We service container-glass lines and build our own replacement equipment for them. Our triple-gob feeders need a gob shear: the machine under the spout that cuts three streams of molten glass into gobs.

1. Volume is 40 a year, made by a general machine shop. It has no moulds or dies of its own and can't get high-speed steel.
2. The streams hang in one line from front to rear, 85 mm apart, each 15 to 45 mm thick. All three must be cut alike and at the same moment, 180 times a minute, day and night.
3. Each of the two opposing sets of blades must push with 430 N in all, anywhere in its travel.
4. During the cut, 100 N pressing down on any blade's support may lower it by no more than 0.05 mm against the machine's body.
5. If drive power fails, the blades must leave the glass by themselves and stop without damage.
6. While it runs, an operator must be able to adjust each stream by hand: where the gob is steered, 8 mm each way, and how hard the blades bear on each other, 1 mm each way at the blade.
7. Gobs need a free path 70 mm wide below the cut. Spray must reach every blade.
8. It stands on the feeder's bracket, held by four M16 screws from below, 450 x 90 mm apart. The cut lies 263 mm above that face. Seen from the front, the middle stream is 405.5 mm before the pattern's centre and 9 mm to its right. Allow 8 mm of correction each way horizontally and 20 mm in height.
9. Limits without hoses: 1,100 mm wide, 1,000 mm front to rear, 400 mm high, 170 kg.
10. Blades are changed on the feeder, with the machine locked open.
11. Available: 400 V three-phase for a drive rated up to 3.3 kW, oiled air at 5 bar, cooling air, pulsed oil, and spray at 2 to 4 bar. Expect radiant heat, wet and glass splinters.

# The design

## What a cut asks for

I design for 200 cuts a minute to keep a reserve over 180. That gives 0.3 s a cycle: 0.25 s of motion and a short wait.

The notch in each blade is 68 mm wide at the tips, for a 45 mm stream, and 39 mm deep before the tips are ground. With those tips 168 mm apart for blade changes, each side travels 84 + 39 + 2 = 125 mm to overlap by 4 mm at the notch roots. Between cuts it opens by only 100 mm, which still leaves at least 118 mm between the tips.

Covering 100 mm in 0.125 s takes a peak speed of 2 x 0.1 / 0.125 = 1.6 m/s and an acceleration of 4 x 0.1 / 0.125² = 26 m/s².

## Three equal cuts from one drive

| Choice | Option | Result |
|---|---|---|
| Blade path | Arms swinging about a pivot in the housing | With the streams 144 and 314 mm from the pivot, the outer blade travels 2.2 times as far as the inner. Rejected |
| | Two carriages moving straight | All blades move alike. Chosen |
| Drive | Screw with opposite threads, 20 mm lead | 1.6 m/s needs 4,800 rpm. With the motor on the housing's end, the machine is at least 1,138 mm wide. Rejected |
| | One pinion between two racks | About 510 rpm, motor at the rear. Chosen |
| Opening without power | Spring | Its force grows as the blades close and falls as they open. Rejected |
| | Air cylinder fed from a tank | Nearly constant force. Chosen |

The pinion has module 2.5 and 24 teeth, so its pitch radius is 30 mm. The upper rack pulls the left carriage and the lower rack the right one. They can't lose step, and their forces largely cancel on the pinion shaft.

## Torque against the air cylinder

The 32 mm cylinder always pushes the left carriage open: 804 mm² x 0.5 MPa = 402 N. The drive works against this at every cut.

- **Steady push:** (430 + 430 + 402) N x 0.030 m = 38 N m before friction. The middle blades push 265 mm in front of the racks, which alone loads each end of a slide with 430 x 265 / 140 = 814 N. At a friction coefficient of 0.1 the four ends add 4 x 814 x 0.1 x 0.030 = 10 N m. The 10.5 N m motor and 5:1 reducer give 10.5 x 5 x 0.95 = 50 N m.
- **Peak:** the amplifier holds the motor to 22 N m, or 105 N m at the pinion. The reducer is rated at 110 N m and the coupling at 160 N m.
- **Heating:** I estimate up to 9.4 N m RMS at 200 cuts a minute. That is close to 10.5, which is the motor's air-cooled rating, so it gets a jacket that leads air through a 3 mm gap round its body.
- **Teeth:** at peak the left rack carries about 1,950 N. Bending stress is 1,950 / (25 x 2.5 x 0.34) = 92 MPa before shock and notch factors. Fatigue and pitting of the hardened teeth, day and night, have yet to be worked out.

Two angular-contact bearings carry the overhung pinion. The centre support is dowelled to the rear plate, which sets both meshes, and an eccentric cam follower backs each rack.

## Keeping the front blade from sinking

The front stream is 314 mm before the guide shafts, which lie 140 mm apart in height. So 100 N there loads each shaft with 100 x 314 / 140 = 224 N sideways. A centre support cuts the free span to 406 mm.

A 40 mm shaft with a 22 mm bore, taken as merely resting at both ends of that span, bends 0.013 mm at its middle, which lowers the blade by about 0.06 mm. A solid 30 mm shaft would bend 2.9 times as much. The cut happens nearer the centre support, where the shafts are stiffer.

Each slide runs on four bronze bushes, in pairs 140 mm apart. I prefer them to ball rails because a splinter that passes the wiper can dent a ball track. The hollow shafts carry oil to the bushes. Sheet shields travel with the carriages and cover the housing's windows, and purge air is meant to keep dirt out.

## Knobs that stand still

A knob on a carriage would move at 1.6 m/s, so the knobs sit on fixed blocks. Each turns a sleeve in which a hexagon spindle slides. At full closing the hexagon's end is level with the far end of the 20 mm bush, so it still engages all but its own 1.5 mm chamfer. The spindle's M8 thread moves a ram in the arm:

- **Left:** the ram carries the drop guide, 10 mm each way.
- **Right:** the ram has a 3° wedge under a push pin, which tilts the lower blade's holder. The pin stands 24 mm from the pivot and the notch root 142 mm, so 5 mm of ram travel moves the root by 5 x tan 3° x 142 / 24 = 1.55 mm.

Shims under the blades would be simpler but need a stop for every correction.

## Stopping when torque is lost

Two 60 J shock absorbers catch the carriages when they open too far, and four 14 J buffers when they close too far. I estimate at most 106 J and 53 J. An index plunger locks the lower rack wide open for blade changes, and the pinion then holds the other carriage.

## Making 40 a year

Nothing here repays a casting pattern, so the bodies are cut from plate and block.

| Pieces | Material | Process | What it asks of the shape |
|---|---|---|---|
| Cover, rear and bottom plates | Aluminium 6061-T6 | Laser, mill, drill | Flat outlines; pilot and dowel holes of the rear plate in one set-up |
| Slides, beams, end plates, centre support | Aluminium 6061-T6 | Milled from block | Open pockets with round corners |
| Blades | Tool steel O1 | Laser, fold soft, harden to 60 HRC, grind | 2.5 mm sheet with 0.2 mm to grind off; 4 mm bend radius |
| Blade seats, holders | Stainless 304 | Milled | Blade heel against a shoulder |
| Guide shafts | Hardened shaft steel | Saw, tap, grind, chrome | Threads in the soft core |
| Racks; pinion | 42CrMo4; 16MnCr5 | Cut or hob teeth, harden, grind | Ground seats |
| Rams, thrust plates, hexagon bushes | Phosphor bronze | Turn, mill, broach | Plain round and flat forms |
| Shields, spray covers, front rails | Stainless 304 | Laser, fold | One sheet thickness per piece |
| Saddle with uprights and ribs | Steel S235 | Laser, weld, then mill keyway | Keyway cut after welding |

Motor, reducer, coupling, bearings, bushes, cylinder, absorbers, nozzles and knobs are bought.

## Spray, cables and the feeder bracket

Six nozzles point up at the blades from two bars, whose covers leave a lane of 82 mm. Motor and resolver cables run under the motor to a junction box on the rear wall. No cable or hose rides on a carriage.

The mount is three keyed slides, one for each direction. Each has a captive screw and its own clamp bolts, so the shear is never shifted with a bar.

## Assembly and service

1. Join bottom plate and centre support, then add shafts and slides with their racks.
2. Dowel on the rear wall and end plates, insert the cylinder and close the housing.
3. Fit pinion cartridge, coupling, reducer and motor, then the mount.
4. Fit the sliding shields and side brackets, then dowel on the arms, which clamp the shields; add blades, fixed adjusters and spray frames.

The cylinder comes out through the right end plate. Each blade is held by two M10 bolts.

## Check against the brief

| Need | Verdict |
|---|---|
| 180 cuts a minute | To be tested; motor estimate 9.4 of 10.5 N m at 200 |
| Equal, simultaneous cuts | Equal travel by geometry; the same moment is to be tested, as the upper blade seats have 1 mm of bolt play along the travel and are set by hand |
| 430 N each side | Met for the moment of a cut: about 48 N m with friction, of 105 peak; a lasting push isn't shown, as the rated 50 leaves only 2 N m for wipers, seals and the blades' height above the racks. That friction has to be worked out, and a higher reducer ratio chosen if it takes more |
| 0.05 mm under 100 N | **Missed on the lower blades:** about 0.043 mm plus 0.035 mm in the tension linkage. Upper about 0.035 mm, to be tested |
| Opening without power, safe stop | To be tested, once the cylinder's air tank is sized |
| Hand adjustment | **Missed while it runs:** the range is there, 10 mm and 1.55 mm each way, but the knobs aren't yet safe to reach |
| Gob path; spray | Met between the spray covers: 82 mm. Open at the drop guides: at each cut they stand 17 mm from the stream's middle, in mid-setting, to steer the gobs, which leaves 58 mm. The buyer has to say whether the 70 mm applies there too; spray pattern to be tested |
| Mount and correction | Met: four M16 at 450 x 90 mm, the cut 263 mm above their face, the middle stream 405.5 mm before their centre and 9 mm to its right; 10 mm horizontally, 25 mm in height |
| Size | Met: 999 x 906 x 328 mm, and 340 mm high with the shear at its lowest setting |
| 170 kg | To be weighed: the parts add up to about 149 kg and I state 150 kg, which leaves 20 kg for the changes below |
| Blade change, locked open | Lock provided; spanner access below to be tested |
| Radiant heat, wet, splinters | Shields, window seals and purge port are drawn; how hot the motor and seals get, and how clean the housing stays, is to be tested |
| Supply | Met: 400 V, 3.3 kW rated. Purge air at 0.5 bar isn't on the list, so a regulator has to take it from the oiled air at 5 bar. Its line must branch off before the check valve of the cylinder's tank, which it would otherwise drain. Regulator, valve and tank aren't in the model yet |

These weak spots stay open. The wedge linkage buys adjustment while running and costs stiffness. O1 softens at a lower temperature than high-speed steel, so blade life depends on the spray and has to be tested. The buffers have only 3 J in hand, which a heavier right arm or a higher reducer ratio may use up: they, the shock absorbers and the motor's speed and heating have to be worked out again with either. With the shear fully down and back, the motor cable's gland clears the mount by only about 4 mm.

## Sinking lower blades and hands beside moving arms

The model that follows has neither of these changes yet, and both hold up its release:

- **Lower blades:** 0.05 - 0.043 leaves the tension linkage 0.007 mm, and it takes 0.035 mm. The push pin must stand farther from the pivot, on a steeper wedge that keeps 1 mm of adjustment, and the right arm must become stiffer; both have to be worked out and may add weight.
- **Knobs:** behind the feeder's fence the arms and blades run open, yet the operator has to reach the knobs while they do. A fixed guard must stand between the knobs and the moving parts, and the knobs must be in reach with the fence's gate shut, as opening it stops the shear; the guard's openings have to be worked out, and blade changes will take longer.

design.py (build123d, millimetres) builds the pieces and their assembly, and ends with product, the parts list, where each made piece names the folder of its shop programs. Part 1 of 4:

FILE: design.py
"""Servo parallel shear for three glass gobs: one pinion between two racks closes three pairs of notched blades.

x runs along the housing, y to the rear, z up. A pair of numbers is a span, from and to. Pieces of one cutting station have y = 0 on its middle.
"""

import math
from contextlib import contextmanager
from functools import partial

from build123d import *


# The cut
PITCH = 85
STATIONS = [-113 - k * PITCH for k in range(3)]
CUT_X, CUT_Z = 52, 281
TIP_GAP, NOTCH, OVERLAP = 168, 39, 4  # before the tips are ground
STROKE = TIP_GAP / 2 + NOTCH + OVERLAP / 2  # from wide open, where the blades are changed
WORK_STROKE = 100  # between two cuts
OVERRUN, CRUSH, BACKRUN = 1, 5, 3  # past the cut to the buffers, what these give at most, and past wide open to the hard stops
SIDES = (-1, 1)  # left, right

# Blades
BLADE_L, HEEL_W, BLADE_SHEET, FACE_STOCK, BLADE_HOLE = 151, 44, 2.5, 0.2, 10.5
BLADE_W = 68  # the folded flanks of two neighbours keep 3 apart
BLADE_T = BLADE_SHEET - FACE_STOCK
FLANK_L, FLANK_ANGLE, FLANK_R, FLANK_INSET = 7, 45, 4, 3
NOTCH_R, NOTCH_BEVEL, BLADE_PLAY = 4, 14, 0.02  # the bevel runs out along the flanks
RAMP_L, RAMP_ANGLE = 14, 6  # the tips of a tensioned pair ride up on each other
RAMP_RISE = RAMP_L * math.tan(math.radians(RAMP_ANGLE))
BLADE_HOLES = {-1: (23, 56), 1: (13, 46)}  # from the heel
HEEL_X = {s: CUT_X + s * (TIP_GAP / 2 + BLADE_L) for s in SIDES}
BLADE_BOLTS = {s: [(HEEL_X[s] - s * h, 0) for h in BLADE_HOLES[s]] for s in SIDES}

# Housing
HALF, DEPTH, WALL, END_T, SHEET = 450, 92, 12, 30, 2
INNER, BACK = HALF - END_T, DEPTH - WALL
COVER_Z, BOTTOM_Z, LUG_Z, END_Y, END_Z = (280, 300), (32, 44), (24, 32), (-46, DEPTH), (20, 280)
GASKET, GASKET_GAP = 4, 2.7  # closed-cell foam
CORNER_SCREWS = [(s * 436, y) for s in SIDES for y in (12, 78)]
RAIL_PITCH, RAIL_BOLT_Y, RECESS_D, RECESS = 109, 50, 35, 8
RAIL_BOLTS = [(s * k * RAIL_PITCH, RAIL_BOLT_Y) for s in SIDES for k in (1, 2, 3)]
EYE_HOLES = [(s * 408, 43) for s in SIDES]
GUARD_HOLES = [(s * x, 56) for s in SIDES for x in (136, 168, 267, 299)]
CUP_Y, OIL_WAY_Y, EDGE_STOCK = 78, 75, 1
PAD_W, PAD_END, PAD_DEPTH, CENTRE_BOLTS = 34, 66, 4, [(0, 13), (0, 47)]
FRONT_X = [s * x for s in SIDES for x in (112, 340)]
FRONT_TOP = [(x, sum(COVER_Z) / 2) for x in FRONT_X]
FRONT_LOW = [(x, sum(BOTTOM_Z) / 2) for x in FRONT_X]
REAR_SEAM = [(x, sum(BOTTOM_Z) / 2) for x in range(-350, 351, 140)]
END_REAR, END_DOWELS = [(DEPTH - 6.5, z) for z in (60, 125, 240)], [(BACK + WALL / 2, z) for z in (90, 210)]
END_LOW = [(y, sum(BOTTOM_Z) / 2) for y in (16, 60)]
LIFT_HOLE = (436, 245)
LUG_X, LUG_BACK, LUG_Y, LUG_W, LUG_HOLE_Y, LUG_HOLE = (133, 197), 48, -42, 34, -24, 13  # LUG_X: from the cut line
LUG_SCREWS = [(x, 27) for x in (-140, 110, 240)]
DRAIN = (330, 40)

# Guides and slides
AXIS_Z, SHAFT_D, SHAFT_Y, SHAFT_GAP, SHAFT_SEAT = 165, 40, 31, 140, 12
SHAFT_BORE, SHAFT_THREAD, SHAFT_LEAD, SHAFT_OIL_X, SHAFT_SINK = 22, (24, 1.5), 3, 175, 12  # the oil holes stay between the bushes over the working stroke
SHAFT_PLAY, SEAT_D, SHAFT_FLOAT = 0.07, SHAFT_D - 0.03, 1  # the chrome takes 0.02 of the play; the right ends float as the housing warms
SHAFTS = [(SHAFT_Y, AXIS_Z + s * SHAFT_GAP / 2) for s in SIDES]
HOLLOW_HEX, HOLLOW_RECESS = 30, 42  # the hollow screws that hold and feed the shafts
SUPPORT_X, SUPPORT_Y, SUPPORT_GAP = (-14, 14), (2, 50), (80, 247)
SUPPORT_FOOT, SUPPORT_SCREWS, SUPPORT_DOWELS = [(0, 14), (0, 38)], [(0, 55), (0, 255)], [(0, 70), (0, 268)]
SLIDE_X, SLIDE_L, SLIDE_Y, SLIDE_H = 250, 180, (3, 53), 196
LEDGE_Y, RACK_ROOM = 60, 1  # slides and centre support reach back to here round the shafts, and leave a passing rack that much room
BUSH_OD, BUSH_L, BUSH_GAP, WIPER_L = 48, 30, 140, 5
CHANNEL_W, CHANNEL_Y = 42, 7
FACE_X, FACE_Y, FACE_H = (208, 284), -4, 86  # the raised face that reaches through the front sheet
ARM_BOLT_X, ARM_BOLT_Z, ARM_DOWEL_X = (218, 246, 274), (133, 197), (232, 260)
BUFFERS, BUFFER_D, BUFFER_H = [(37, AXIS_Z + s * 34) for s in SIDES], 25, 20
DAMPERS, DAMPER_THREAD, DAMPER_STROKE, DAMPER_BUTTON = {s: (42, AXIS_Z - s * 36) for s in SIDES}, (20, 1.5), 20, 10
DAMPER_X = SLIDE_X + SLIDE_L / 2 + BACKRUN + DAMPER_BUTTON  # the nose of a shock absorber
YOKE_T, YOKE_Y, YOKE_H, YOKE_SCREWS = 6, (4, 50), 94, [(12, AXIS_Z + s * 30) for s in SIDES]
YOKE_X = (SLIDE_L / 2 - SLIDE_X, SLIDE_L / 2 - SLIDE_X + YOKE_T)
OIL_X, OIL_HALF, OIL_Y, OIL_T, OIL_GROOVE, RACK_DRIP = 2 * RAIL_PITCH, 132, (38, BACK - 0.5), 16, 6, (100, 74)
JETS, JET_HEAD, JET_REACH = [(s * 65, AXIS_Z) for s in SIDES], 10, 26
METER_X, METER_Z, METER_T, METER_PORT = (-190, -130), (205, 245), 25, 12
METER_OUTLETS, METER_SCREWS = [(DEPTH + 14, z) for z in (215, 235)], [(x, 225) for x in (-178, -142)]

# Drive
MODULE, TEETH, PRESSURE, BACKLASH, RATIO = 2.5, 24, 20, 0.1, 5
PITCH_R = MODULE * TEETH / 2
RACK_W, RACK_Y, RACK_X, RACK_GAPS = 25, 54, (-310, 24), range(-19, 4)
RACK_Z = (PITCH_R - MODULE, PITCH_R - MODULE + RACK_W)  # off the drive's axis
RACK_MID = sum(RACK_Z) / 2
RACK_SCREWS, RACK_DOWEL, SWITCH_X = (-186, -236, -286), -211, -306
LOCK_X = 163  # the lower rack covers the locking pin over the whole stroke
PINION_Y, SEAL_D, SEAL_OD, SEAL_W = (53, 79), 40, 52, 7
BEARING_D, BEARING_OD, BEARING_W, BEARING_Y = 30, 62, 16, 91
BEARING_END = BEARING_Y + 2 * BEARING_W
NUT_D, NUT_W, THREAD_END, STUB_D, STUB_END = 45, 9, 133, 22, 161
KEY_W, KEY_L, KEY_DEPTH, KEY_Y = 6, 25, 3.5, 147
PILOT_D, CARTRIDGE_D, CARTRIDGE_Y, CARTRIDGE_PCD = 75, 110, (81, 126), 94
BELL_D, BELL_BORE, BELL_STEP, BELL_END, BELL_SINK, REDUCER_PILOT, REDUCER_PCD = 132, 55, 130, 200, 60, 68, 117
COUPLING_D, COUPLING_Y, COUPLING_HUB, KEY_HOLE_SEAT = 65, (133, 195), 21, 57
COUPLING_SCREWS = [(23.5, COUPLING_Y[0] + COUPLING_HUB / 2), (23.5, COUPLING_Y[1] - COUPLING_HUB / 2)]
REDUCER_D, REDUCER_FLANGE, REDUCER_END, ADAPTER_T = 88, 10, 282, 16
MOTOR_SQUARE, MOTOR_FLANGE, MOTOR_PILOT, MOTOR_PCD, MOTOR_SHAFT, MOTOR_D, MOTOR_END = 100, 12, 95, 115, 19, 98, 476
FOLLOWER_D, FOLLOWER_W, FOLLOWER_SLEEVE = 26, 12, 13
FOLLOWERS = [(0, AXIS_Z + s * (RACK_Z[1] + FOLLOWER_D / 2)) for s in SIDES]
CYLINDER_BORE, CYLINDER_L, CYLINDER_D, CYLINDER_CAP, NOSE_D, NOSE_L, ROD_D, ROD_THREAD = 32, 220, 38, 20, 30, 26, 12, (10, 1.25)
CYLINDER_X, CYLINDER_Y, CYLINDER_HOLE, ROD_L, PISTON_L, ROD_CAP, NIPPLE_L = 28, 27, 39, 210, 28, (4, 15), 200
LID_X, LID_Y, LID_H, LID_WAY_X, LID_SCREWS = (432, HALF), (-8, DEPTH), 44, 442, [(0, AXIS_Z), *[(60, AXIS_Z + s * 13) for s in SIDES]]
AIR_X, AIR_DROP_Y, AIR_BEND_Y = 197, 62, 160
PORT_X, PORT_T, PORT_SCREWS = (170, 236), 4, [(x, sum(COVER_Z) / 2) for x in (176, 229)]
JACKET_D, JACKET_WALL, JACKET_Y, CAP_T, CAP_PCD = 108, 2, (304, 480), 8, 80
CAP_PLUGS, CAP_AIR, CAP_EARTH, WALL_EARTH = [(s * 17, AXIS_Z) for s in (1, -1)], (0, AXIS_Z + 28), (0, AXIS_Z - 36), (-92, 66)
SOCKET_D, SOCKET_L, PLUG_Y, PLUG_BEND, PLUG_TAIL = 23, 22, 489, 20, 45
BOX_X, BOX_Y, BOX_Z, BOX_WALL = (-410, -290), (DEPTH, 144), (48, 168), 4
BOX_SCREWS, BOX_EARTH, BOX_MID = [(-313, 98), (-387, 119)], (-385, 98), 120
POWER_GLAND_Y = 110  # gland and motor cable pass in front of the mount's cross plate at every setting
STRIPS, STRIP_Y = {"Power": (78, 70, 4, 10), "Signal": (140, 90, 14, 5)}, (103, 128)  # height, length, poles and their pitch
CABLE_CLAMP, CABLE_PITCH, CABLE_CLAMP_H, CABLE_D = (-150, 118), 20, 27, (9, 7)

# Shields
WINDOW_X, WINDOW_H = (73, 292), 96
SEAL_X, SEAL_H, SEAL_PLAY = (70.5, 298), 110, 0.1
SEAL_ROOM_X, SEAL_ROOM_Z = 1, 0.5  # on each side of the rim, for the warm PTFE to grow in its steel window
SEAL_KEY_W, SEAL_KEY_H = 10, 3  # two tongues of the window hold the seal at its middle against the shield's drag
OPENING_X, OPENING_H = (FACE_X[0] - STROKE - OVERRUN - CRUSH - 1, FACE_X[1] + BACKRUN + 1), FACE_H + 3
SHIELD_X, SHIELD_Z, SHIELD_T, SHIM_T = {-1: (0.5 - INNER, -70), 1: (68, INNER - 0.5)}, {-1: (88, 245), 1: (88, 241)}, 1.5, 3
SHIELD_Y = {-1: FACE_Y - SHIELD_T, 1: FACE_Y - SHIM_T - SHIELD_T}
SHIM_Y = {-1: FACE_Y - SHIELD_T - SHIM_T, 1: FACE_Y - SHIM_T}
SHIELD_STEP = (174, 3)  # in the top edge of the right one
SHIELD_GROOVE = (-10, -2.5)  # in the end plates
CENTRAL_X, CENTRAL_Z, CENTRAL_BOLT = (18, 95), (58, 250), (66, 70)

# Arms
FOOT_Y, ARM_TOP, ARM_FRONT, FACE_PLATE_T = (-58, FACE_Y - SHIELD_T - SHIM_T), 254, -310, 3
FOOT = {-1: [(-147, ARM_TOP), (-247, ARM_TOP), (-317, 208), (-317, 150), (-290, 118), (-147, 118)],
        1: [(354, ARM_TOP), (254, ARM_TOP), (198, 210), (198, 110), (354, 110)]}
FOOT_BOLTS = {s: [(s * x, z) for x in (ARM_BOLT_X[1:] if s < 0 else ARM_BOLT_X[:2]) for z in ARM_BOLT_Z] for s in SIDES}
FOOT_DOWELS = {s: [(s * x, AXIS_Z) for x in ARM_DOWEL_X] for s in SIDES}
FRONT_POCKETS = {-1: [((-310, -293), (160, 203), 20), ((-285, -240), (146, 184), 34)], 1: []}
REAR_POCKETS = {-1: [((-220, -155), (170, 225), 38), ((-220, -155), (124, 146), 38)], 1: [((262, 344), (172, 244), 40)]}
FOOT_RELIEF_X = -198  # lets the right shield pass
BEAM_Y = (ARM_FRONT, FOOT_Y[0])
BEAM_X, BEAM_Z = {-1: (-230, -152), 1: (255, 356)}, {-1: (143, ARM_TOP), 1: (100, 240)}
BEAM_SCREWS = {-1: [(x, z) for x in (-216, -166) for z in (157, 238)], 1: [(x, z) for x in (274, 318) for z in (123, 157)]}
BEAM_DOWELS = {-1: [(-191, 157), (-191, 238)], 1: [(269, 140), (325, 140)]}
REBATE, REBATE_Y, REBATE_Z = {-1: 4, 1: 5}, -299, 162  # clears the spray covers while the buffers give
FACE_HOLE = (-188, 151)
FACE_SCREWS = {-1: [(-236, 244), (-160, 238), (-222, 151), (-160, 151)], 1: [(350, 231), (350, 174), (261, 231), (261, 135)]}
LIP_X, LIP_Z, SEAT_W, SEAT_SINK = -244, 235, 54, 2
SEAT_TONGUE, KEY_PLAY = 48, 0.05
TROUGH_X, TROUGH_Z, RECESS_X, RECESS_Z = (267, 344), 170, 333, 160
SEAT_X, SEAT_SLOPE, SEAT_SHOULDER, SEAT_BOLT = (-211, -119), (-150, 268), 3, (-197, 0)
SEAT_SLOT, HEEL_WASHER = ((-202, -178), (258, 266), 10), 2.5
SEAT_POCKET = ((-174, -124), (9, 21), 275)
HOLDER_X, HOLDER_Z, TONGUE_W, HOLDER_W, HOLDER_EDGE = (231, 357), (246, 291), 40, 30, 3
PIVOT, PIVOT_D, EAR_L, EAR_W, EAR_Z, NIPPLE_Z = (317, 233), 8, 14, 12, 225, 262
KEEPER = (PIVOT[0] + 9, PIVOT[1])  # a screw whose washer covers the pivot pin's end
STAND_X, STAND_TOP, STAND_W, STAND_FOOT, STAND_FLANGE = (283, HOLDER_X[1]), 244, 32, 54, 10
STAND_SLOT, PIVOT_L, HEEL_R, HOLDER_GROOVE = ((310, 332), (231, 235), 1), 26, 8, (6, 1)
STAND_SCREWS, STAND_DOWELS = [(313, s * 21) for s in SIDES], [(290, -20), (326, 20)]
PUSH_X, PUSH_D, SPRING_X, SPRING_D, SPRING_L, SPRING_FREE, SPRING_WIRE = 293, 12, 346, 12.5, 30, 38, 2
PAD_D, PAD_H, BALL_R, BALL_FLAT = 11, 8.5, 4.5, 2.7  # the swivel pads at the push pin's ends
LINER_WALL, LINER_L, LINER_PLAY = 1, 15, 0.06  # polymer bushes keep rams and pins off the aluminium

# Adjusters
ADJUST_Y, ADJUST_Z = {-1: -6, 1: 0}, {-1: 210, 1: 122}
HEX, HEX_PLAY, HEX_L, STEM_D, STEM_L, STEM_PITCH, STEM_THREAD = 10, 0.5, 155, 8, 48, 1.25, 41
THRUST_T, THRUST_L, THRUST_W, THRUST_SCREW, THRUST_PLAY = 8, 46, 24, 16, 0.1
THRUST_X = {-1: BEAM_X[-1][0], 1: RECESS_X}
RAM_D, RAM_X, RAM_THREAD, KEY_PIN, KEY_SLOT = 20, {-1: (-210, -136), 1: (315, 265)}, 20, 7, 4
RAM_FLAT, RAM_LINERS = 8, {-1: (-167, -200), 1: (278, 316)}
RAM_TRAVEL, KEY_X, WEDGE_ANGLE, WEDGE_H = {-1: 10, 1: 5}, {-1: -174, 1: 284}, 3, 8
GUIDE_X, GUIDE_Z, GUIDE_W, GUIDE_T, GUIDE_BOSS, GUIDE_VEE, GUIDE_SEAT = (-141, -90), (195, 274), 44, 10, 15, 5, -127
GUIDE_PANEL = ((-137, -116), (202, 221), 1.5)
SLEEVE_D, SLEEVE_BORE, SLEEVE_X, HEX_BUSH_D, HEX_BUSH_L = 18, 13, {-1: (-248, -455), 1: (351, 510)}, 15, 20
PLUNGER_X, GROOVE_W, GROOVE_DEPTH, PLUNGER_L, PLUNGER_OUT = {-1: -380, 1: 438}, 4.5, 1.5, 22, 2
KNOB_D, KNOB_LOBE, KNOB_T, HUB_D, HUB_L, HUB_SEAT, KNOB_PIN = 66, 17, 16, 26, 20, 22, 8
BRACKET_X, BRACKET_Y, BRACKET_Z = (390, INNER), (-60, -10), (76, 274)
BRACKET_SCREWS, BRACKET_DOWELS = [(-33, 229), (-20, 96)], [(-32, 165), (-32, 266)]
BLOCK_W, BLOCK_X, BLOCK_Z, STEP_X, STEP_Z, BLOCK_HOLE = 50, (-427, -362), (100, 268), -395, (150, 252), (-16, 107)
TIE_D, TIE_X, TIE_Z, PIPE_Z, PIPE_BORE, TIE_Y, PIPE_FRONT, TIE_SEAT = 16, -408, 252, 128, 10, -338, -322, 25
TIE_PIN_Y, TIE_DIMPLE, PIPE_THREAD, PIPE_PILOT, OUTLET_Y = -53, 2.5, (TIE_D, 1.5), 13, -32
LANCE_Z, LANCE_X, LANCE_BORE, LANCE_SCREW_X = 169, (BLOCK_X[0], -272), 10, -371
BAR_X, BAR_Y, BAR_Z = (390, 422), (-349, BRACKET_Y[0]), (140, 266)
BAR_SCREWS, BAR_DOWELS = [(405, z) for z in (149, 197, 252)], [(405, z) for z in (173, 225)]
BAR_POCKETS = [((-225, -92), (170, 256)), ((-338, -246), (216, 256))]
BAR_COVER_X, BAR_COVER_Y, BAR_SKIRT_Z, BAR_LIP_Z = (384, 424), (-355, -63), 92, 235
BAR_COVER_SCREWS = [(-236, 246), (-120, 246)]
INLET, INLET_DROP_Y = (405, 202), -240
BEARER_X, BEARER_Z = (390, 455), (92, 155)
BEARER_SCREWS, BEARER_DOWEL_Z = [(405, s * 16) for s in SIDES], 147.5

# Spray frames; sizes across the lane count from the cut line
TUBE_Z, TUBE_D, TUBE_BORE, UNION_L, UNION_SEAT = 31, 6, 4, 22, 12
FRAME_FRONT = -297
MANIFOLD_X, MANIFOLD_Y, MANIFOLD_Z, GALLERY = {-1: (-INNER, -383), 1: (HALF, 488)}, (FRAME_FRONT, -4), (12, 50), {-1: -398, 1: 466}
MANIFOLD_RELIEF = (-411, -50)  # the left one is narrower in front of its end plate
MANIFOLD_TONGUE, MANIFOLD_SCREWS = (15, -25), [(-14, TUBE_Z), (-35, TUBE_Z)]
FEED_Y = {-1: -150, 1: INLET_DROP_Y}
LANE, SPRAY_COVER_W, SPRAY_X, SPRAY_Z, NOZZLE_X = 41, 34, (45, 71), (12, 153), 61
SPRAY_LIP, FLARE_Z, FLARE_END, FLARE = 27, 34, 8, 15
SPRAY_STEP, SPRAY_PLUGS, NOZZLE_SLOT = (52, 40), (66, 112), ((53, 62), 11)
LANE_YOKE_Y, LANE_YOKE_X, LANE_BAR_Z, LANE_SCREWS_Z = (-74, -62), (38, 76), (60, 82), (80, 130)
RAIL_Z, RAIL_FRONT, RAIL_INNER, RAIL_CORNER = (6, 52), -326, 58, 8
RAIL_END, RAIL_WEB_END, RAIL_SLOT = {-1: -462, 1: 495}, {-1: -438, 1: 495}, {-1: -410, 1: 480}
RAIL_SCREWS = {-1: [(-389, 44), (CUT_X - 65, 20)], 1: [(478, 22), (CUT_X + 65, 20)]}
RAIL_STUD, RAIL_HOLE = (70, -316), {-1: (-453, -309), 1: (488, 36)}

# Rear bracket; sizes of the right half count from its middle
MOUNT_X, GUSSET_T, GUSSET_Z = 43, 20, (108, 280)
POST_X, POST_Y = (209, 248), (165, 197)
GUSSET_X, GUSSET_SCREWS = (275, 330), {283: 130, 305: 110}  # each screw's x, and the y of its seat
POST_SCREW, POST_CLAMPS, HEIGHT_TRAVEL = (sum(POST_X) / 2, sum(POST_Y) / 2), (160, 244), 25
CLAMP_X, CLAMP_Z, CLAMP_BLOCK, CLAMP_BAR_Y, CLAMP_END_Y, EAR_TOP, EAR_T, EAR_Y = 72, (285, 315), {-1: 124, 1: 103}, 174, 163, 321, 4, 185
CLAMP_SCREW, JACK_X, JACK_Z = (88, 295), {-1: 121, 1: 96}, 304
CLAMP_EDGE, CLAMP_NOTCH, CLAMP_MARK = 4, 42, (171, 185, 6)
JACK_HEX, JACK_COLLAR, JACK_THREAD, JACK_END, JACK_GROOVES = 13, (18, 28), (-17, 15), 64, [(42, 46), (53, 56)]
CROSS_ROD, CROSS_ROD_D, CROSS_ROD_SEAT = (180, 303), 18, 12
PLATE_X, PLATE_T, PLATE_TOP, PLATE_SHOULDER, PLATE_NECK, PLATE_TABS = (150, POST_X[1]), 12, 315, 292, 262, ((132, 168), (189, 228))
BRIDGE_X, BRIDGE_Y, BRIDGE_Z, BRIDGE_CORNER = (-190, 169), (DEPTH, 146), (250, 316), 16
BRIDGE_SCREWS = [(x, 262) for x in (-150, -50, 50, 130)]
BRIDGE_POCKETS = [(-135, -66), (-28, 36), (64, 116)]
SETTING_X, SETTING_Y, SETTING_TOP, SETTING_TIP, SETTING_FOOT = (-284, -240), (93, 122), 328, (-256, -240), 4
SETTING_SCREWS = [(-272, 99), (-251, 99)]

# Mount; x counts from the rear bracket's middle, but LIFT's from the housing's
SADDLE_X, SADDLE_Y, SADDLE_Z, SADDLE_WAIST, CENTRING = (143, 258), (132, 283), (54, 70), 185, 10
SADDLE_MID, SADDLE_CLAMPS, SADDLE_KEY, SADDLE_FIXING = sum(SADDLE_Y) / 2, [(190, 160), (232, 250)], (165, 100), [(236, 160)]
RIB_X, RIB_Y, RIB_TOP, RIB_LAND = 195, (POST_Y[1] + PLATE_T, 279), 200, 10
CROSS_Z, CROSS_CLAMP_X, CROSS_KEY = (34, SADDLE_Z[0]), 287, (235, 50)
BASE_X, BASE_Z, BASE_HOLE_Y, FEEDER_X = (198, 318), (18, CROSS_Z[0]), 45, 225  # four M16 hold it on the feeder's bracket
GUIDE_KEY_W, GUIDE_KEY_H, GUIDE_KEY_SEAT, POST_KEY_L = 12, 8, 5, 50  # DIN 6885
LEAD_RISE, LEAD_REACH, LEAD_T, LEAD_W, LEAD_FOOT, LEAD_SCREW, LEAD_L = 18, 34, 10, 44, 15, 14, 60  # a centring screw and its lug
LIFT, LIFT_TONGUE, LIFT_L = (94, 111), (50, 99), 110
LIFT_NUT_W, LIFT_NUT_Y, LIFT_NUT_Z = 60, (DEPTH, 126), (112, 138)
LIFT_SCREWS = [(LIFT[0] + s * 21, sum(LIFT_NUT_Z) / 2) for s in SIDES]

# Threads as (diameter, pitch), and standard fasteners
G18, G14, G38 = (9.73, 0.907), (13.16, 1.337), (16.66, 1.337)
COARSE = {4: 0.7, 5: 0.8, 6: 1, 8: 1.25, 10: 1.5, 12: 1.75, 16: 2}
CLEARANCE = {4: 4.5, 5: 5.5, 6: 6.6, 8: 9, 10: 11, 12: 13.5}
COUNTERBORE = {5: 10, 6: 11, 8: 14.5, 10: 17.5}
CAP_HEAD = {4: 7, 5: 8.5, 6: 10, 8: 13, 10: 16}
ACROSS_FLATS = {4: 7, 5: 8, 6: 10, 8: 13, 10: 16, 12: 18, 16: 24, 20: 24}
BOLT_HEAD = {5: 3.5, 6: 4, 8: 5.3, 10: 6.4, 12: 7.5}
NUT_H = {4: 3.2, 8: 6.8, 10: 8.4, 12: 10.8}
WASHER, DISC_SPRINGS = {10: (20, 2, 10.5), 12: (24, 2.5, 13)}, {10: (20, 10.2, 1.1, 1520), 12: (25, 12.2, 1.5, 2930)}
PUSH_IN_H, ELBOW_H, ELBOW_REACH = 19, 14, 21
LEAD_IN, TIGHT, EASY = 0.5, 0.02, 0.03  # a dowel's hole and a key's seat are that much under size, and the hole that slips over the dowel that much over
DOWEL_D, DOWEL_IN = 6, 10
BEYOND = 12  # how far an open pocket's outline runs past the piece


# ---- Features. A way such as "+z" is the side that a feature is cut from; outlines and points give the two other coordinates. ----

features = []  # of the piece that was built last


def spot(axis, level, point):
    xyz = list(point[:2])
    xyz.insert("xyz".index(axis[-1]), level)
    return Vector(*xyz)


def toward(way):
    return spot(way, 1 if way[0] == "+" else -1, (0, 0))


def outward(side):
    return "-x" if side < 0 else "+x"


def facing(way, level, point=(0, 0)):
    """The place whose z points along the way."""
    turn = {"+z": (0, 0, 0), "-z": (180, 0, 0), "+x": (0, 90, 0), "-x": (0, -90, 0), "+y": (-90, 0, 0), "-y": (90, 0, 0)}[way]
    return Location(spot(way, level, point), turn)


def around(middle, size):
    return (middle - size / 2, middle + size / 2)


def wider(span, by=BEYOND):
    return (min(span) - by, max(span) + by)


def sided(side, span, middle=0):
    return tuple(sorted(middle + side * v for v in span))


def rect(us, vs, r=0):
    (u0, u1), (v0, v1) = sorted(us), sorted(vs)
    return [(u0, v0, r), (u1, v0, r), (u1, v1, r), (u0, v1, r)]


def slot(a, b, width):
    return rect(wider((a[0], b[0]), width / 2), wider((a[1], b[1]), width / 2), width / 2)


def circle_of(pcd, count, first=0, middle=(0, AXIS_Z)):
    turns = [math.radians(first + 360 * k / count) for k in range(count)]
    return [(middle[0] + pcd / 2 * math.cos(t), middle[1] + pcd / 2 * math.sin(t)) for t in turns]


def strokes(corners):
    """An outline of corners (u, v) or (u, v, radius) as lines (from, to) and arcs (from, through, to)."""
    bends = []
    for before, here, after in zip(corners[-1:] + corners, corners, corners[1:] + corners[:1]):
        p, r = Vector(*here[:2]), here[2] if len(here) > 2 else 0
        a, b = (Vector(*before[:2]) - p).normalized(), (Vector(*after[:2]) - p).normalized()
        half = math.acos(a.dot(b)) / 2
        bends.append((p + a * r / math.tan(half), p + (a + b).normalized() * (r / math.sin(half) - r), p + b * r / math.tan(half)) if r else (p,))
    path = []
    for bend, following in zip(bends, bends[1:] + bends[:1]):
        if len(bend) == 3:
            path.append(bend)
        if (following[0] - bend[-1]).length > 1e-6:
            path.append((bend[-1], following[0]))
    return [[(p.X, p.Y) for p in stroke] for stroke in path]


def sketch(axis, level, corners):
    lines = [[spot(axis, level, p) for p in stroke] for stroke in strokes(corners)]
    return Face(Wire([Edge.make_line(*p) if len(p) == 2 else Edge.make_three_point_arc(*p) for p in lines]))


def prism(axis, span, corners, mode=Mode.ADD):
    extrude(sketch(axis, min(span), corners), amount=abs(span[1] - span[0]), dir=toward("+" + axis[-1]), mode=mode)


def plate(axis, span, corners):
    """The first feature: an outline, extruded."""
    features[:] = [dict(kind="plate", axis=axis, span=sorted(span), corners=corners)]
    prism(axis, span, corners)


def block(xs, ys, zs):
    """The first feature: a squared block."""
    features[:] = [dict(kind="block")]
    prism("z", zs, rect(xs, ys))


def spun(profile, place=Location(), mode=Mode.ADD):
    """A profile of (diameter, z), revolved about the z of a place."""
    revolve(place * sketch("y", 0, [(d / 2, z) for d, z in profile]), Axis.Z.located(place), mode=mode)


def turned(profile):
    """The first feature: a revolved profile."""
    features[:] = [dict(kind="turned", profile=profile)]
    spun(profile)


def stepped(steps, bore=0, edge=LEAD_IN):
    """The profile of (diameter, from, to) steps round a bore, with both outer ends chamfered."""
    points = [p for d, a, b in steps for p in ((d, a), (d, b))]
    (d0, z0), (d1, z1) = points[0], points[-1]
    ends = [(d0 - 2 * edge, z0), (d0, z0 + edge), *points[1:-1], (d1, z1 - edge), (d1 - 2 * edge, z1)] if edge else points
    return [(bore, z0), *ends, (bore, z1)]


def pocket(way, span, corners, through=False):
    features.append(dict(kind="pocket", way=way, span=sorted(span), corners=corners, through=through))
    prism(way, span, corners, Mode.SUBTRACT)


def window(way, span, corners):
    pocket(way, span, corners, through=True)


def vee(way, level, start, end, depth, angle=90):
    """A vee groove between two points of a face; its ends are round, and along an edge it is a chamfer."""
    features.append(dict(kind="vee", way=way, level=level, start=start, end=end, depth=depth, angle=angle))
    a, b, up = spot(way, level, start), spot(way, level, end), toward(way)
    across = up.cross(b - a).normalized() * depth * math.tan(math.radians(angle / 2))
    groove = Solid.extrude(Face(Wire.make_polygon([a - across, a + across, a - up * depth])), b - a)
    ends = [Solid.revolve(Face(Wire.make_polygon([p, p + across * s, p - up * depth])), 180, Axis(p, up)) for p, s in ((a, 1), (b, -1))]
    add(groove.fuse(*ends), mode=Mode.SUBTRACT)


def round_over(way, level, start, end, outward, r):
    """Rounds the edge between two points of a face; outward is the way that the side below it faces."""
    features.append(dict(kind="round", way=way, level=level, start=start, end=end, outward=outward, r=r))
    a, b, up, out = spot(way, level, start), spot(way, level, end), toward(way) * r, toward(outward) * r
    arc = Edge.make_three_point_arc(a - out, a - (out + up) * (1 - math.sqrt(0.5)), a - up)
    extrude(Face(Wire([arc, Edge.make_line(a - up, a), Edge.make_line(a, a - out)])), amount=(b - a).length, dir=(b - a).normalized(), mode=Mode.SUBTRACT)


def hole(kind, way, level, points, d, depth=None, **more):
    """Holes from a level to a depth, or right through a span."""
    through = depth is None
    if through:
        level, depth = (max(level) if way[0] == "+" else min(level)), abs(level[1] - level[0])
    features.append(dict(kind=kind, way=way, level=level, points=points, d=d, depth=depth, through=through, **more))
    down = (Align.CENTER, Align.CENTER, Align.MAX)
    with Locations(*[facing(way, level, p) for p in points]):
        Cylinder(d / 2, depth, align=down, mode=Mode.SUBTRACT)
        if kind == "tap" and not through:
            Cylinder(more["core"] / 2, more["core_depth"], align=down, mode=Mode.SUBTRACT)
        if kind == "ream":
            Cone(d / 2, d / 2 + LEAD_IN, LEAD_IN, align=down, mode=Mode.SUBTRACT)


def drilled(way, level, points, d, depth=None):
    hole("drill", way, level, points, d, depth)


def reamed(way, level, points, d, depth=None):
    hole("ream", way, level, points, d, depth)


def counterbored(way, level, points, d, depth):
    hole("flat", way, level, points, d, depth)


def pitched(thread):
    return thread if isinstance(thread, tuple) else (thread, COARSE[thread])


def tapped(way, level, points, thread, depth=None, core_depth=None):
    d, pitch = pitched(thread)
    hole("tap", way, level, points, d, depth, pitch=pitch, core=round(d - pitch + 0.001, 1), core_depth=core_depth or depth and depth + math.ceil(2 * pitch))


def cleared(way, span, points, size, sink=0):
    """Clearance holes for a screw, with a counterbore of that depth for its head."""
    drilled(way, span, points, CLEARANCE[size])
    if sink:
        counterbored(way, max(span) if way[0] == "+" else min(span), points, COUNTERBORE[size], sink)


def dowel_seats(way, level, points, d=DOWEL_D, depth=DOWEL_IN):
    reamed(way, level, points, d - TIGHT, depth)


def dowel_holes(way, level, points, d=DOWEL_D, depth=DOWEL_IN + 1):
    reamed(way, level, points, d + EASY, None if isinstance(level, tuple) else depth)


def bent(path, t, r):
    """The section of a sheet that is bent at the corners of its middle line, with that inside radius."""
    points = [Vector(*p) for p in path]
    runs = [(b - a).normalized() for a, b in zip(points, points[1:])]
    faces = []
    for side in (1, -1):
        corners = []
        for k, p in enumerate(points):
            a, b = runs[max(k - 1, 0)], runs[min(k, len(runs) - 1)]
            q = p + Vector(-a.Y - b.Y, a.X + b.X) * (side * t / 2 / (1 + a.dot(b)))
            turn = side * a.cross(b).Z
            corners.append((q.X, q.Y, 0 if abs(turn) < 1e-9 else r if turn > 0 else r + t))
        faces += corners[::side]
    return faces


def folded(axis, span, path, t=SHEET):
    """The first feature: a sheet with an inside radius of one thickness."""
    features[:] = [dict(kind="folded", axis=axis, span=sorted(span), path=path, t=t)]
    prism(axis, span, bent(path, t, t))


def hexagon(across, span, place=Location(), crown=True):
    """A hexagon about the z of a place, with its corners turned off at both ends."""
    corner, (z0, z1) = across / math.cos(math.pi / 6), span
    fall = (corner - across) / 2 * 0.7
    with BuildPart(mode=Mode.PRIVATE) as head:
        prism("z", span, circle_of(corner, 6, middle=(0, 0)))
        if crown:
            spun([(0, z0), (across * 0.98, z0), (corner * 1.02, z0 + fall), (corner * 1.02, z1 - fall), (across * 0.98, z1), (0, z1)], mode=Mode.INTERSECT)
    add(place * head.part)


def hex_socket(across, span):
    prism("z", span, circle_of(across / math.cos(math.pi / 6), 6, middle=(0, 0)), Mode.SUBTRACT)


# ---- Housing ----

def gusset_screws(z, xs=GUSSET_SCREWS):
    return [(MOUNT_X + s * x, z + GUSSET_T / 2) for s in SIDES for x in xs]


def make_cover():
    top, port = COVER_Z[1], [(AIR_X, sum(COVER_Z) / 2)]
    with BuildPart() as cover:
        plate("z", COVER_Z, rect((-HALF, HALF), (0, DEPTH)))
        pocket("+z", (top - PAD_DEPTH, top), rect(around(0, PAD_W), (-PAD_W, PAD_END), PAD_W / 2))
        cleared("+z", COVER_Z, CORNER_SCREWS, 10, sink=11)
        cleared("+z", COVER_Z, RAIL_BOLTS + CENTRE_BOLTS, 12)
        counterbored("+z", top, RAIL_BOLTS, RECESS_D, RECESS)
        tapped("+z", top, EYE_HOLES, 8, 12)
        tapped("+z", top, GUARD_HOLES, 6, 12)
        tapped("+z", top, [(s * OIL_X, CUP_Y) for s in SIDES], G18, 9)
        drilled("-z", COVER_Z[0], [(s * OIL_X, OIL_WAY_Y) for s in SIDES], 2.5, 10)
        tapped("-y", 0, FRONT_TOP, 8, 16)
        tapped("+y", DEPTH, gusset_screws(GUSSET_Z[1]), 8, 16)
        tapped("+y", DEPTH, PORT_SCREWS, 5, 10)
        tapped("+y", DEPTH, port, G14, 11)  # purge air for the housing
        drilled("+y", DEPTH, port, 6, DEPTH - AIR_DROP_Y + 2)
        drilled("-z", COVER_Z[0], [(AIR_X, AIR_DROP_Y)], 3, 10)
    return cover.part


def make_port_plate():
    ys = (DEPTH, DEPTH + PORT_T)
    with BuildPart() as port:
        plate("y", ys, rect(PORT_X, COVER_Z, 2))
        drilled("+y", ys, [(AIR_X, sum(COVER_Z) / 2)], 13.5)
        cleared("+y", ys, PORT_SCREWS, 5)
    return port.part


def make_cover_gasket():
    with BuildPart() as gasket:
        plate("z", (COVER_Z[0] - GASKET, COVER_Z[0]), rect((-INNER, INNER), (BACK, DEPTH)))
    return gasket.part


def make_rear_plate():
    ys, zs = (BACK, DEPTH), (BOTTOM_Z[0], COVER_Z[0] - GASKET_GAP)
    with BuildPart() as wall:
        plate("y", ys, rect(wider((-INNER, INNER), EDGE_STOCK), zs))
        for s in SIDES:
            pocket("+y", ys, rect(sided(s, (INNER, INNER + 2 * BEYOND)), wider(zs)))
        reamed("+y", ys, [(0, AXIS_Z)], PILOT_D)
        reamed("+y", ys, FOLLOWERS, FOLLOWER_SLEEVE)
        dowel_holes("+y", ys, SUPPORT_DOWELS)
        cleared("+y", ys, SUPPORT_SCREWS, 6, sink=6.5)
        tapped("+y", ys, circle_of(CARTRIDGE_PCD, 6, 30) + gusset_screws(GUSSET_Z[0]) + BRIDGE_SCREWS + LIFT_SCREWS, 8)
        tapped("+y", ys, [*BOX_SCREWS, BOX_EARTH, WALL_EARTH, *METER_SCREWS], 5)
        tapped("+y", ys, [CABLE_CLAMP], 6)
        tapped("+y", ys, JETS, G18)
        tapped("+y", ys, [(SWITCH_X, AXIS_Z + RACK_MID)], (12, 1))
        tapped("+y", ys, [(LOCK_X, AXIS_Z - RACK_MID)], (16, 1.5))
        cleared("+y", ys, REAR_SEAM, 6)
        for s in SIDES:
            tapped(outward(s), s * INNER, END_REAR, 6, 17)
            dowel_holes(outward(s), s * INNER, END_DOWELS)
    return wall.part


def make_bottom_plate():
    with BuildPart() as floor:
        plate("z", BOTTOM_Z, rect((-INNER, INNER), (0, BACK)))
        cleared("-z", BOTTOM_Z, SUPPORT_FOOT, 8)
        tapped("-z", BOTTOM_Z, LUG_SCREWS, 6)
        tapped("-z", BOTTOM_Z, [DRAIN], G14)
        tapped("-y", 0, FRONT_LOW, 6, 12)
        tapped("+y", BACK, REAR_SEAM, 6, 15)
        tapped("+x", INNER, END_LOW, 6, 17)
        tapped("-x", -INNER, END_LOW, 6, 17)
    return floor.part


def lane_feet():
    return [(CUT_X + s * sum(LANE_YOKE_X) / 2, sum(LANE_YOKE_Y) / 2) for s in SIDES]


def make_lug_plate():
    lugs = [(around(CUT_X + s * x, LUG_W), LUG_Y) for s in SIDES for x in LUG_X] + [(sided(s, LANE_YOKE_X, CUT_X), LANE_YOKE_Y[0]) for s in SIDES]
    comb = [p for (a, b), y in sorted(lugs) for p in ((a, -SHEET), (a, y), (b, y), (b, -SHEET))][1:-1]
    with BuildPart() as lug:
        plate("z", LUG_Z, [(comb[0][0], LUG_BACK), *comb, (comb[-1][0], LUG_BACK)])
        drilled("+z", LUG_Z, [(CUT_X + s * x, LUG_HOLE_Y) for s in SIDES for x in LUG_X], LUG_HOLE)
        cleared("+z", LUG_Z, SUPPORT_FOOT, 8)
        cleared("+z", LUG_Z, LUG_SCREWS + lane_feet(), 6)
    return lug.part


def make_end_plate(side):
    xs, inside, outside = sided(side, (INNER, HALF)), outward(-side), outward(side)
    with BuildPart() as end:
        block(xs, END_Y, END_Z)
        pocket(inside, sided(side, (INNER, INNER + BACKRUN + 2)), rect(SHIELD_GROOVE, wider(SHIELD_Z[-1], 5), 3.5))
        reamed(inside, side * INNER, SHAFTS, SEAT_D, SHAFT_SEAT)
        dowel_seats(inside, side * INNER, END_DOWELS)
        dowel_holes(inside, side * INNER, BRACKET_DOWELS)
        if side < 0:
            drilled(outside, xs, SHAFTS, SHAFT_THREAD[0] + 0.5)
            counterbored(outside, -HALF, SHAFTS, HOLLOW_RECESS, SHAFT_SINK)
        else:  # the opening cylinder is drawn out through this end
            pocket(outside, LID_X, rect((LID_Y[0] - 0.2, DEPTH + BEYOND), around(AXIS_Z, LID_H + 0.4), 6.5))
            drilled(outside, (INNER, LID_X[0]), [(CYLINDER_Y, AXIS_Z)], CYLINDER_HOLE)
            tapped(inside, (INNER, LID_X[0]), LID_SCREWS, 6)
        cleared(outside, xs, END_REAR + END_LOW, 6, sink=14)
        tapped(inside, xs, BRACKET_SCREWS + MANIFOLD_SCREWS, 8)
        tapped(inside, xs, [DAMPERS[side]], DAMPER_THREAD)
        tapped("+z", END_Z[1], [p for p in CORNER_SCREWS if p[0] * side > 0], 10, 19)
        tapped("-y", END_Y[0], [(side * LIFT_HOLE[0], LIFT_HOLE[1])], 12, 22)
    return end.part


def make_cylinder_lid():  # it takes the cylinder's thrust and brings its air
    with BuildPart() as lid:
        plate("x", LID_X, rect(LID_Y, around(AXIS_Z, LID_H), 6.5))
        cleared("+x", LID_X, LID_SCREWS, 6, sink=8)
        tapped("-x", LID_X[0], [(CYLINDER_Y, AXIS_Z)], G18, 9, core_depth=12)
        tapped("+y", DEPTH, [(LID_WAY_X, AXIS_Z)], G18, 9)
        drilled("+y", DEPTH, [(LID_WAY_X, AXIS_Z)], 7, DEPTH - CYLINDER_Y)
    return lid.part


def seal_key(side):
    return around(side * sum(WINDOW_X) / 2, SEAL_KEY_W)


def window_outline(side):
    (left, right), (start, end), (low, top) = sided(side, WINDOW_X), seal_key(side), around(AXIS_Z, WINDOW_H)
    edge = lambda z, tip: [(left, z, 0), (start, z, 0), (start, tip, 0), (end, tip, 0), (end, z, 0), (right, z, 0)]
    return [*edge(low, low + SEAL_KEY_H), *reversed(edge(top, top - SEAL_KEY_H))]


def make_front_sheet():
    ys = (-SHEET, 0)
    with BuildPart() as front:
        plate("y", ys, rect((-INNER + 0.5, INNER - 0.5), (BOTTOM_Z[0] + 0.5, COVER_Z[1] - 0.5)))
        for s in SIDES:
            window("-y", ys, window_outline(s))
        cleared("-y", ys, FRONT_TOP, 8)
        cleared("-y", ys, FRONT_LOW, 6)
    return front.part


def make_window_seal(side):  # its rim sits in the front sheet's window, and the shield slides on its face
    ys, rim = (SHIELD_Y[side] + SHIELD_T + SEAL_PLAY, 0), (-SHEET, 0)
    xs, zs = sided(side, SEAL_X), around(AXIS_Z, SEAL_H)
    (left, right), (low, top) = wider(sided(side, WINDOW_X), -SEAL_ROOM_X), wider(around(AXIS_Z, WINDOW_H), -SEAL_ROOM_Z)
    with BuildPart() as seal:
        plate("y", ys, rect(xs, zs, 3))
        for us, vs in (((xs[0] - BEYOND, left), wider(zs)), ((right, xs[1] + BEYOND), wider(zs)), (wider(xs), (zs[0] - BEYOND, low)), (wider(xs), (top, zs[1] + BEYOND))):
            pocket("+y", rim, rect(us, vs))
        pocket("+y", rim, rect(wider(seal_key(side), 2 * SEAL_PLAY), wider(zs)))
        pocket("+y", ys, rect(sided(side, OPENING_X), around(AXIS_Z, OPENING_H), 3.5))
    return seal.part


def make_oil_rail(side):  # it leads the cup's oil to the racks, on to the followers' track
    zs, (x, y) = (COVER_Z[0] - OIL_T, COVER_Z[0]), RACK_DRIP
    with BuildPart() as rail:
        block(around(side * OIL_X, 2 * OIL_HALF), OIL_Y, zs)
        pocket("+z", (zs[1] - 3, zs[1]), slot((side * x, y), (side * OIL_X, y), OIL_GROOVE))
        drilled("+z", zs, [(side * x, y)], 2)
        if side > 0:
            drilled("+z", zs, [(AIR_X, AIR_DROP_Y)], 8)
        tapped("+z", zs, [p for p in RAIL_BOLTS if p[0] * side > 0], 12)
    return rail.part


def make_centre_support():  # it is dowelled to the rear plate above and below the pinion, and so sets both meshes
    (front, back), low, top = SUPPORT_Y, BOTTOM_Z[1], COVER_Z[0]
    with BuildPart() as support:
        block(SUPPORT_X, (front, BACK), (low, top))
        pocket("+y", (LEDGE_Y, BACK), rect(wider(SUPPORT_X), SUPPORT_GAP))
        pocket("+y", (back, LEDGE_Y), rect(wider(SUPPORT_X), around(AXIS_Z, 2 * (RACK_Z[1] + RACK_ROOM))))
        pocket("-x", (SUPPORT_X[0], SUPPORT_X[0] + YOKE_T), rect(wider((front, BACK)), around(AXIS_Z, YOKE_H + 4)))
        reamed("+x", SUPPORT_X, SHAFTS, SEAT_D)
        reamed("+x", SUPPORT_X, [(CYLINDER_Y, AXIS_Z)], NOSE_D + 0.2)
        tapped("+x", SUPPORT_X, BUFFERS, 6)
        dowel_seats("+y", BACK, SUPPORT_DOWELS)
        tapped("+y", BACK, SUPPORT_SCREWS, 6, 13)
        tapped("+z", top, CENTRE_BOLTS, 12, 22)
        tapped("-z", low, SUPPORT_FOOT, 8, 20)
    return support.part


def make_guide_shaft():  # hollow: oil runs through it into both slides
    length, d = 2 * (INNER + SHAFT_SEAT) - SHAFT_FLOAT, SHAFT_D - SHAFT_PLAY
    with BuildPart() as shaft:
        turned([(SHAFT_BORE, 0), (d - 2, 0), (d, SHAFT_LEAD), (d, length - SHAFT_LEAD), (d - 2, length), (SHAFT_BORE, length)])
        tapped("-z", 0, [(0, 0)], SHAFT_THREAD, 19)
        tapped("+z", length, [(0, 0)], SHAFT_THREAD, 15)
        reamed("-x", (-SHAFT_D / 2, 1 - SHAFT_BORE / 2), [(0, INNER + SHAFT_SEAT + s * SHAFT_OIL_X) for s in SIDES], 3)
    return shaft.part


# ---- Drive: the left slide and its rack; turned half round the drive's axis they are the right ones ----

def make_slide():
    xs, zs, (front, back) = around(-SLIDE_X, SLIDE_L), around(AXIS_Z, SLIDE_H), SLIDE_Y
    face_x, face_z, rack_z = sided(-1, FACE_X), around(AXIS_Z, FACE_H), [AXIS_Z + z for z in RACK_Z]
    with BuildPart() as slide:
        block(xs, (FACE_Y, LEDGE_Y), zs)
        for us, vs in (((xs[0] - BEYOND, face_x[0]), wider(zs)), ((face_x[1], xs[1] + BEYOND), wider(zs)), (wider(face_x), (zs[0] - BEYOND, face_z[0])), (wider(face_x), (face_z[1], zs[1] + BEYOND))):
            pocket("-y", (FACE_Y, front), rect(us, vs))
        pocket("+y", (back, LEDGE_Y), rect(wider(xs), (AXIS_Z - RACK_Z[1] - RACK_ROOM, rack_z[0])))
        pocket("+y", (RACK_Y, LEDGE_Y), rect(wider(xs), (rack_z[0] - 1, rack_z[1])))  # the rack's back lies against the ledge
        pocket("+y", (CHANNEL_Y, back), rect(wider(xs), around(AXIS_Z, CHANNEL_W)))
        drilled("+x", xs, SHAFTS, SHAFT_D + 4)
        for way, x in zip(("-x", "+x"), xs):
            reamed(way, x, SHAFTS, BUSH_OD, (SLIDE_L - BUSH_GAP + BUSH_L) / 2)
        tapped("+x", xs[1], YOKE_SCREWS, 5, 12)
        tapped("-y", FACE_Y, [(-x, z) for x in ARM_BOLT_X for z in ARM_BOLT_Z], 10, 24)
        reamed("-y", (FACE_Y, CHANNEL_Y), FOOT_DOWELS[-1], 8 - TIGHT)
        tapped("+y", RACK_Y, [(x, AXIS_Z + RACK_MID) for x in RACK_SCREWS], 8, 16)
        dowel_seats("+y", RACK_Y, [(RACK_DOWEL, AXIS_Z + RACK_MID)], 8, 15)
    return slide.part


def make_rack():
    ys, slope = (RACK_Y, RACK_Y + RACK_W), math.tan(math.radians(PRESSURE))
    half = lambda above: math.pi * MODULE / 4 + BACKLASH / 2 - above * slope
    with BuildPart() as rack:
        block(RACK_X, ys, [AXIS_Z + z for z in RACK_Z])
        cleared("+y", ys, [(x, AXIS_Z + RACK_MID) for x in RACK_SCREWS], 8, sink=8)  # heads and dowel lie flush under the locking pin
        drilled("+y", ys, [(RACK_DOWEL, AXIS_Z + RACK_MID)], 8.1)
        pocket("+y", (ys[1] - 9, ys[1]), slot(*[(x - LOCK_X, AXIS_Z + RACK_MID) for x in (0, BACKRUN)], 9))  # takes the locking pin anywhere up to the hard stop
        gap = sketch("y", ys[0], [(s * half(h), AXIS_Z + PITCH_R + h) for s, h in ((-1, -MODULE), (1, -MODULE), (1, 1.25 * MODULE), (-1, 1.25 * MODULE))])
        extrude([Pos(k * math.pi * MODULE) * gap for k in RACK_GAPS], amount=RACK_W, dir=(0, 1, 0), mode=Mode.SUBTRACT)
    return rack.part


def tooth_gap(z):
    """One involute gap of the pinion, half a pitch from a tooth that points along y."""
    alpha = math.radians(PRESSURE)
    base, root, tip = PITCH_R * math.cos(alpha), PITCH_R - 1.25 * MODULE, PITCH_R + 1.2 * MODULE
    involute = lambda a: math.tan(a) - a
    half = lambda r: (math.pi * MODULE / 2 + BACKLASH) / (2 * PITCH_R) - involute(alpha) + involute(math.acos(min(base / r, 1)))
    at = lambda r, s: Vector(r, 0, z).rotate(Axis.Z, 90 + 180 / TEETH + s * math.degrees(half(r)))
    radii = [base + (tip - base) * k / 5 for k in range(6)]
    flanks = [Edge.make_spline([at(r, s) for r in radii]) for s in SIDES]
    lines = [(at(tip, -1), at(tip, 1)), (at(root, -1), at(root, 1)), *[(at(root, s), at(base, s)) for s in SIDES]]
    return Face(Wire(flanks + [Edge.make_line(*ends) for ends in lines]))

def make_pinion_shaft():  # z is the product's y
    with BuildPart() as shaft:
        profile = stepped([(2 * (PITCH_R + MODULE), *PINION_Y), (SEAL_D, PINION_Y[1], BEARING_Y), (BEARING_D, BEARING_Y, THREAD_END), (STUB_D, THREAD_END, STUB_END)])
        lip = profile.index((SEAL_D, BEARING_Y))
        turned([*profile[:lip], (SEAL_D, BEARING_Y - 2), (SEAL_D - 2, BEARING_Y), *profile[lip + 1:]])  # a lead-in for the seal's lip
        pocket("+x", (STUB_D / 2 - KEY_DEPTH, STUB_D / 2), slot(*[(0, y) for y in around(KEY_Y, KEY_L - KEY_W + TIGHT)], KEY_W - TIGHT))  # DIN 6885
        gap = tooth_gap(PINION_Y[0])
        extrude([Rot(Z=360 * k / TEETH) * gap for k in range(TEETH)], amount=PINION_Y[1] - PINION_Y[0], dir=(0, 0, 1), mode=Mode.SUBTRACT)
    return shaft.part


def make_cartridge():  # z is the product's y
    (front, back), e = CARTRIDGE_Y, LEAD_IN
    with BuildPart() as cartridge:
        outer = stepped([(PILOT_D - 0.06, front, DEPTH), (CARTRIDGE_D, DEPTH, back)])[1:-1]
        turned([(SEAL_OD, front), *outer, (BEARING_OD + 2 * e, back), (BEARING_OD, back - e), (BEARING_OD, BEARING_Y), (SEAL_OD, BEARING_Y)])
        cleared("+z", (DEPTH, back), circle_of(CARTRIDGE_PCD, 6, 30, (0, 0)), 8)
    return cartridge.part


def make_coupling_housing():  # its spigot shuts the outer bearing rings in; z is the product's y
    spigot, face, e = BEARING_END + 0.05, CARTRIDGE_Y[1], LEAD_IN
    with BuildPart() as bell:
        outer = stepped([(BEARING_OD - 0.05, spigot, face), (BELL_D, face, BELL_END)])[1:-1]
        turned([(BELL_BORE, spigot), *outer, (REDUCER_PILOT + 2 * e, BELL_END), (REDUCER_PILOT, BELL_END - e), (REDUCER_PILOT, BELL_STEP), (BELL_BORE, BELL_STEP)])
        cleared("+z", (face, BELL_END), circle_of(CARTRIDGE_PCD, 6, 30, (0, 0)), 8, sink=BELL_SINK)
        tapped("+z", BELL_END, circle_of(REDUCER_PCD, 4, middle=(0, 0)), 6, 12)
        counterbored("-y", -BELL_D / 2, COUPLING_SCREWS, 16, BELL_D / 2 - KEY_HOLE_SEAT)  # a key passes here, in line with each screw of the coupling
        tapped("-y", -KEY_HOLE_SEAT, COUPLING_SCREWS, G18, 10, core_depth=40)
    return bell.part


def make_jacket():
    with BuildPart() as jacket:
        turned(stepped([(JACKET_D, *JACKET_Y)], JACKET_D - 2 * JACKET_WALL, edge=0))
    return jacket.part


def make_jacket_cap():
    ys = (JACKET_Y[1], JACKET_Y[1] + CAP_T)
    with BuildPart() as cap:
        plate("y", ys, slot((0, AXIS_Z), (0, AXIS_Z), JACKET_D))
        cleared("+y", ys, circle_of(CAP_PCD, 4, 45), 6)
        drilled("+y", ys, CAP_PLUGS, SOCKET_D + 1)
        tapped("+y", ys, [CAP_AIR], G18)
        tapped("+y", ys, [CAP_EARTH], 5)
    return cap.part


def make_rod_yoke():  # the piston rod pushes on it, and it meets the left buffers
    with BuildPart() as yoke:
        plate("x", YOKE_X, rect(YOKE_Y, around(AXIS_Z, YOKE_H), 3))
        cleared("+x", YOKE_X, YOKE_SCREWS, 5)
    return yoke.part


# ---- Arms ----

def make_sliding_shield(side):
    ys, corners, (x, fall), top = (SHIELD_Y[side], SHIELD_Y[side] + SHIELD_T), rect(SHIELD_X[side], SHIELD_Z[side], 1), SHIELD_STEP, SHIELD_Z[side][1]
    if side > 0:
        corners[3:] = [(x + fall, top), (x, top - fall), (SHIELD_X[side][0], top - fall, 1)]
    with BuildPart() as shield:
        plate("y", ys, corners)
        cleared("-y", ys, FOOT_BOLTS[side], 10)
        drilled("-y", ys, FOOT_DOWELS[side], 8.4)
    return shield.part


def make_shield_shim():
    ys = (0, SHIM_T)
    with BuildPart() as shim:
        plate("y", ys, rect(around(0, FACE_X[1] - FACE_X[0]), around(AXIS_Z, FACE_H), 2))
        cleared("-y", ys, [(x - ARM_BOLT_X[1], z) for x in ARM_BOLT_X for z in ARM_BOLT_Z], 10)
        drilled("-y", ys, [(x - ARM_BOLT_X[1], AXIS_Z) for x in ARM_DOWEL_X], 8.4)
    return shim.part


def make_arm_foot(side):
    front, back = FOOT_Y
    with BuildPart() as foot:
        plate("y", FOOT_Y, FOOT[side])
        for xs, zs, depth in FRONT_POCKETS[side]:
            pocket("-y", (front, front + depth), rect(xs, zs, 8.5))
        for xs, zs, depth in REAR_POCKETS[side]:
            pocket("+y", (back - depth, back), rect(xs, zs, 8.5))
        if side < 0:
            pocket("+y", (back - 1, back), rect((FOOT_RELIEF_X, FOOT[side][0][0] + BEYOND), wider((FOOT[side][-1][1], ARM_TOP))))
        cleared("-y", FOOT_Y, FOOT_BOLTS[side], 10, sink=29)
        cleared("+y", FOOT_Y, BEAM_SCREWS[side], 8, sink=30)
        dowel_holes("+y", back, FOOT_DOWELS[side], 8, 12.5)
        dowel_holes("-y", front, BEAM_DOWELS[side], 8, 13)
    return foot.part


def adjusters(side):
    return [(y + ADJUST_Y[side], ADJUST_Z[side]) for y in STATIONS]


def thrust_screws(side):
    return [(y + s * THRUST_SCREW, z) for y, z in adjusters(side) for s in SIDES]


def between_stations(side):
    return [y + ADJUST_Y[side] - PITCH / 2 for y in STATIONS[:2]]


def beam_rebate(side):
    face = BEAM_X[side][side < 0]
    pocket(outward(-side), (face, face + side * REBATE[side]), rect((REBATE_Y, BEAM_Y[1] + BEYOND), (BEAM_Z[side][0] - BEYOND, REBATE_Z), 5.5))


def make_left_beam():
    (left, right), (low, top), (front, back) = BEAM_X[-1], BEAM_Z[-1], BEAM_Y
    with BuildPart() as beam:
        block((LIP_X, right), BEAM_Y, (low, top))
        pocket("-x", (LIP_X, left), rect(wider(BEAM_Y), (low - BEYOND, LIP_Z)))
        for y in STATIONS:
            pocket("+z", (top - SEAT_SINK, top), rect(wider((LIP_X, right)), around(y, SEAT_TONGUE + KEY_PLAY)))
        pocket("-z", (low, ADJUST_Z[-1] - RAM_D + 3), rect(wider((left, right), -7), (front + 20, back - 28), 11))
        for y in between_stations(-1):
            pocket("+x", (left + 18, right), rect(around(y, 52), (ADJUST_Z[-1] - 10, top - 10), 11))
        beam_rebate(-1)
        reamed("-x", (left, right), adjusters(-1), RAM_D + 2 * LINER_WALL)
        tapped("-x", left, thrust_screws(-1), 5, 11)
        tapped("+z", top - SEAT_SINK, [(SEAT_BOLT[0], y) for y in STATIONS], 10, 21)
        tapped("+z", (ADJUST_Z[-1] + RAM_D / 4, top - SEAT_SINK), [(KEY_X[-1], y) for y, _ in adjusters(-1)], 10)
        tapped("+y", back, BEAM_SCREWS[-1], 8, 18)
        dowel_seats("+y", back, BEAM_DOWELS[-1], 8, 12)
        tapped("-y", front, FACE_SCREWS[-1], 6, 12)
    return beam.part
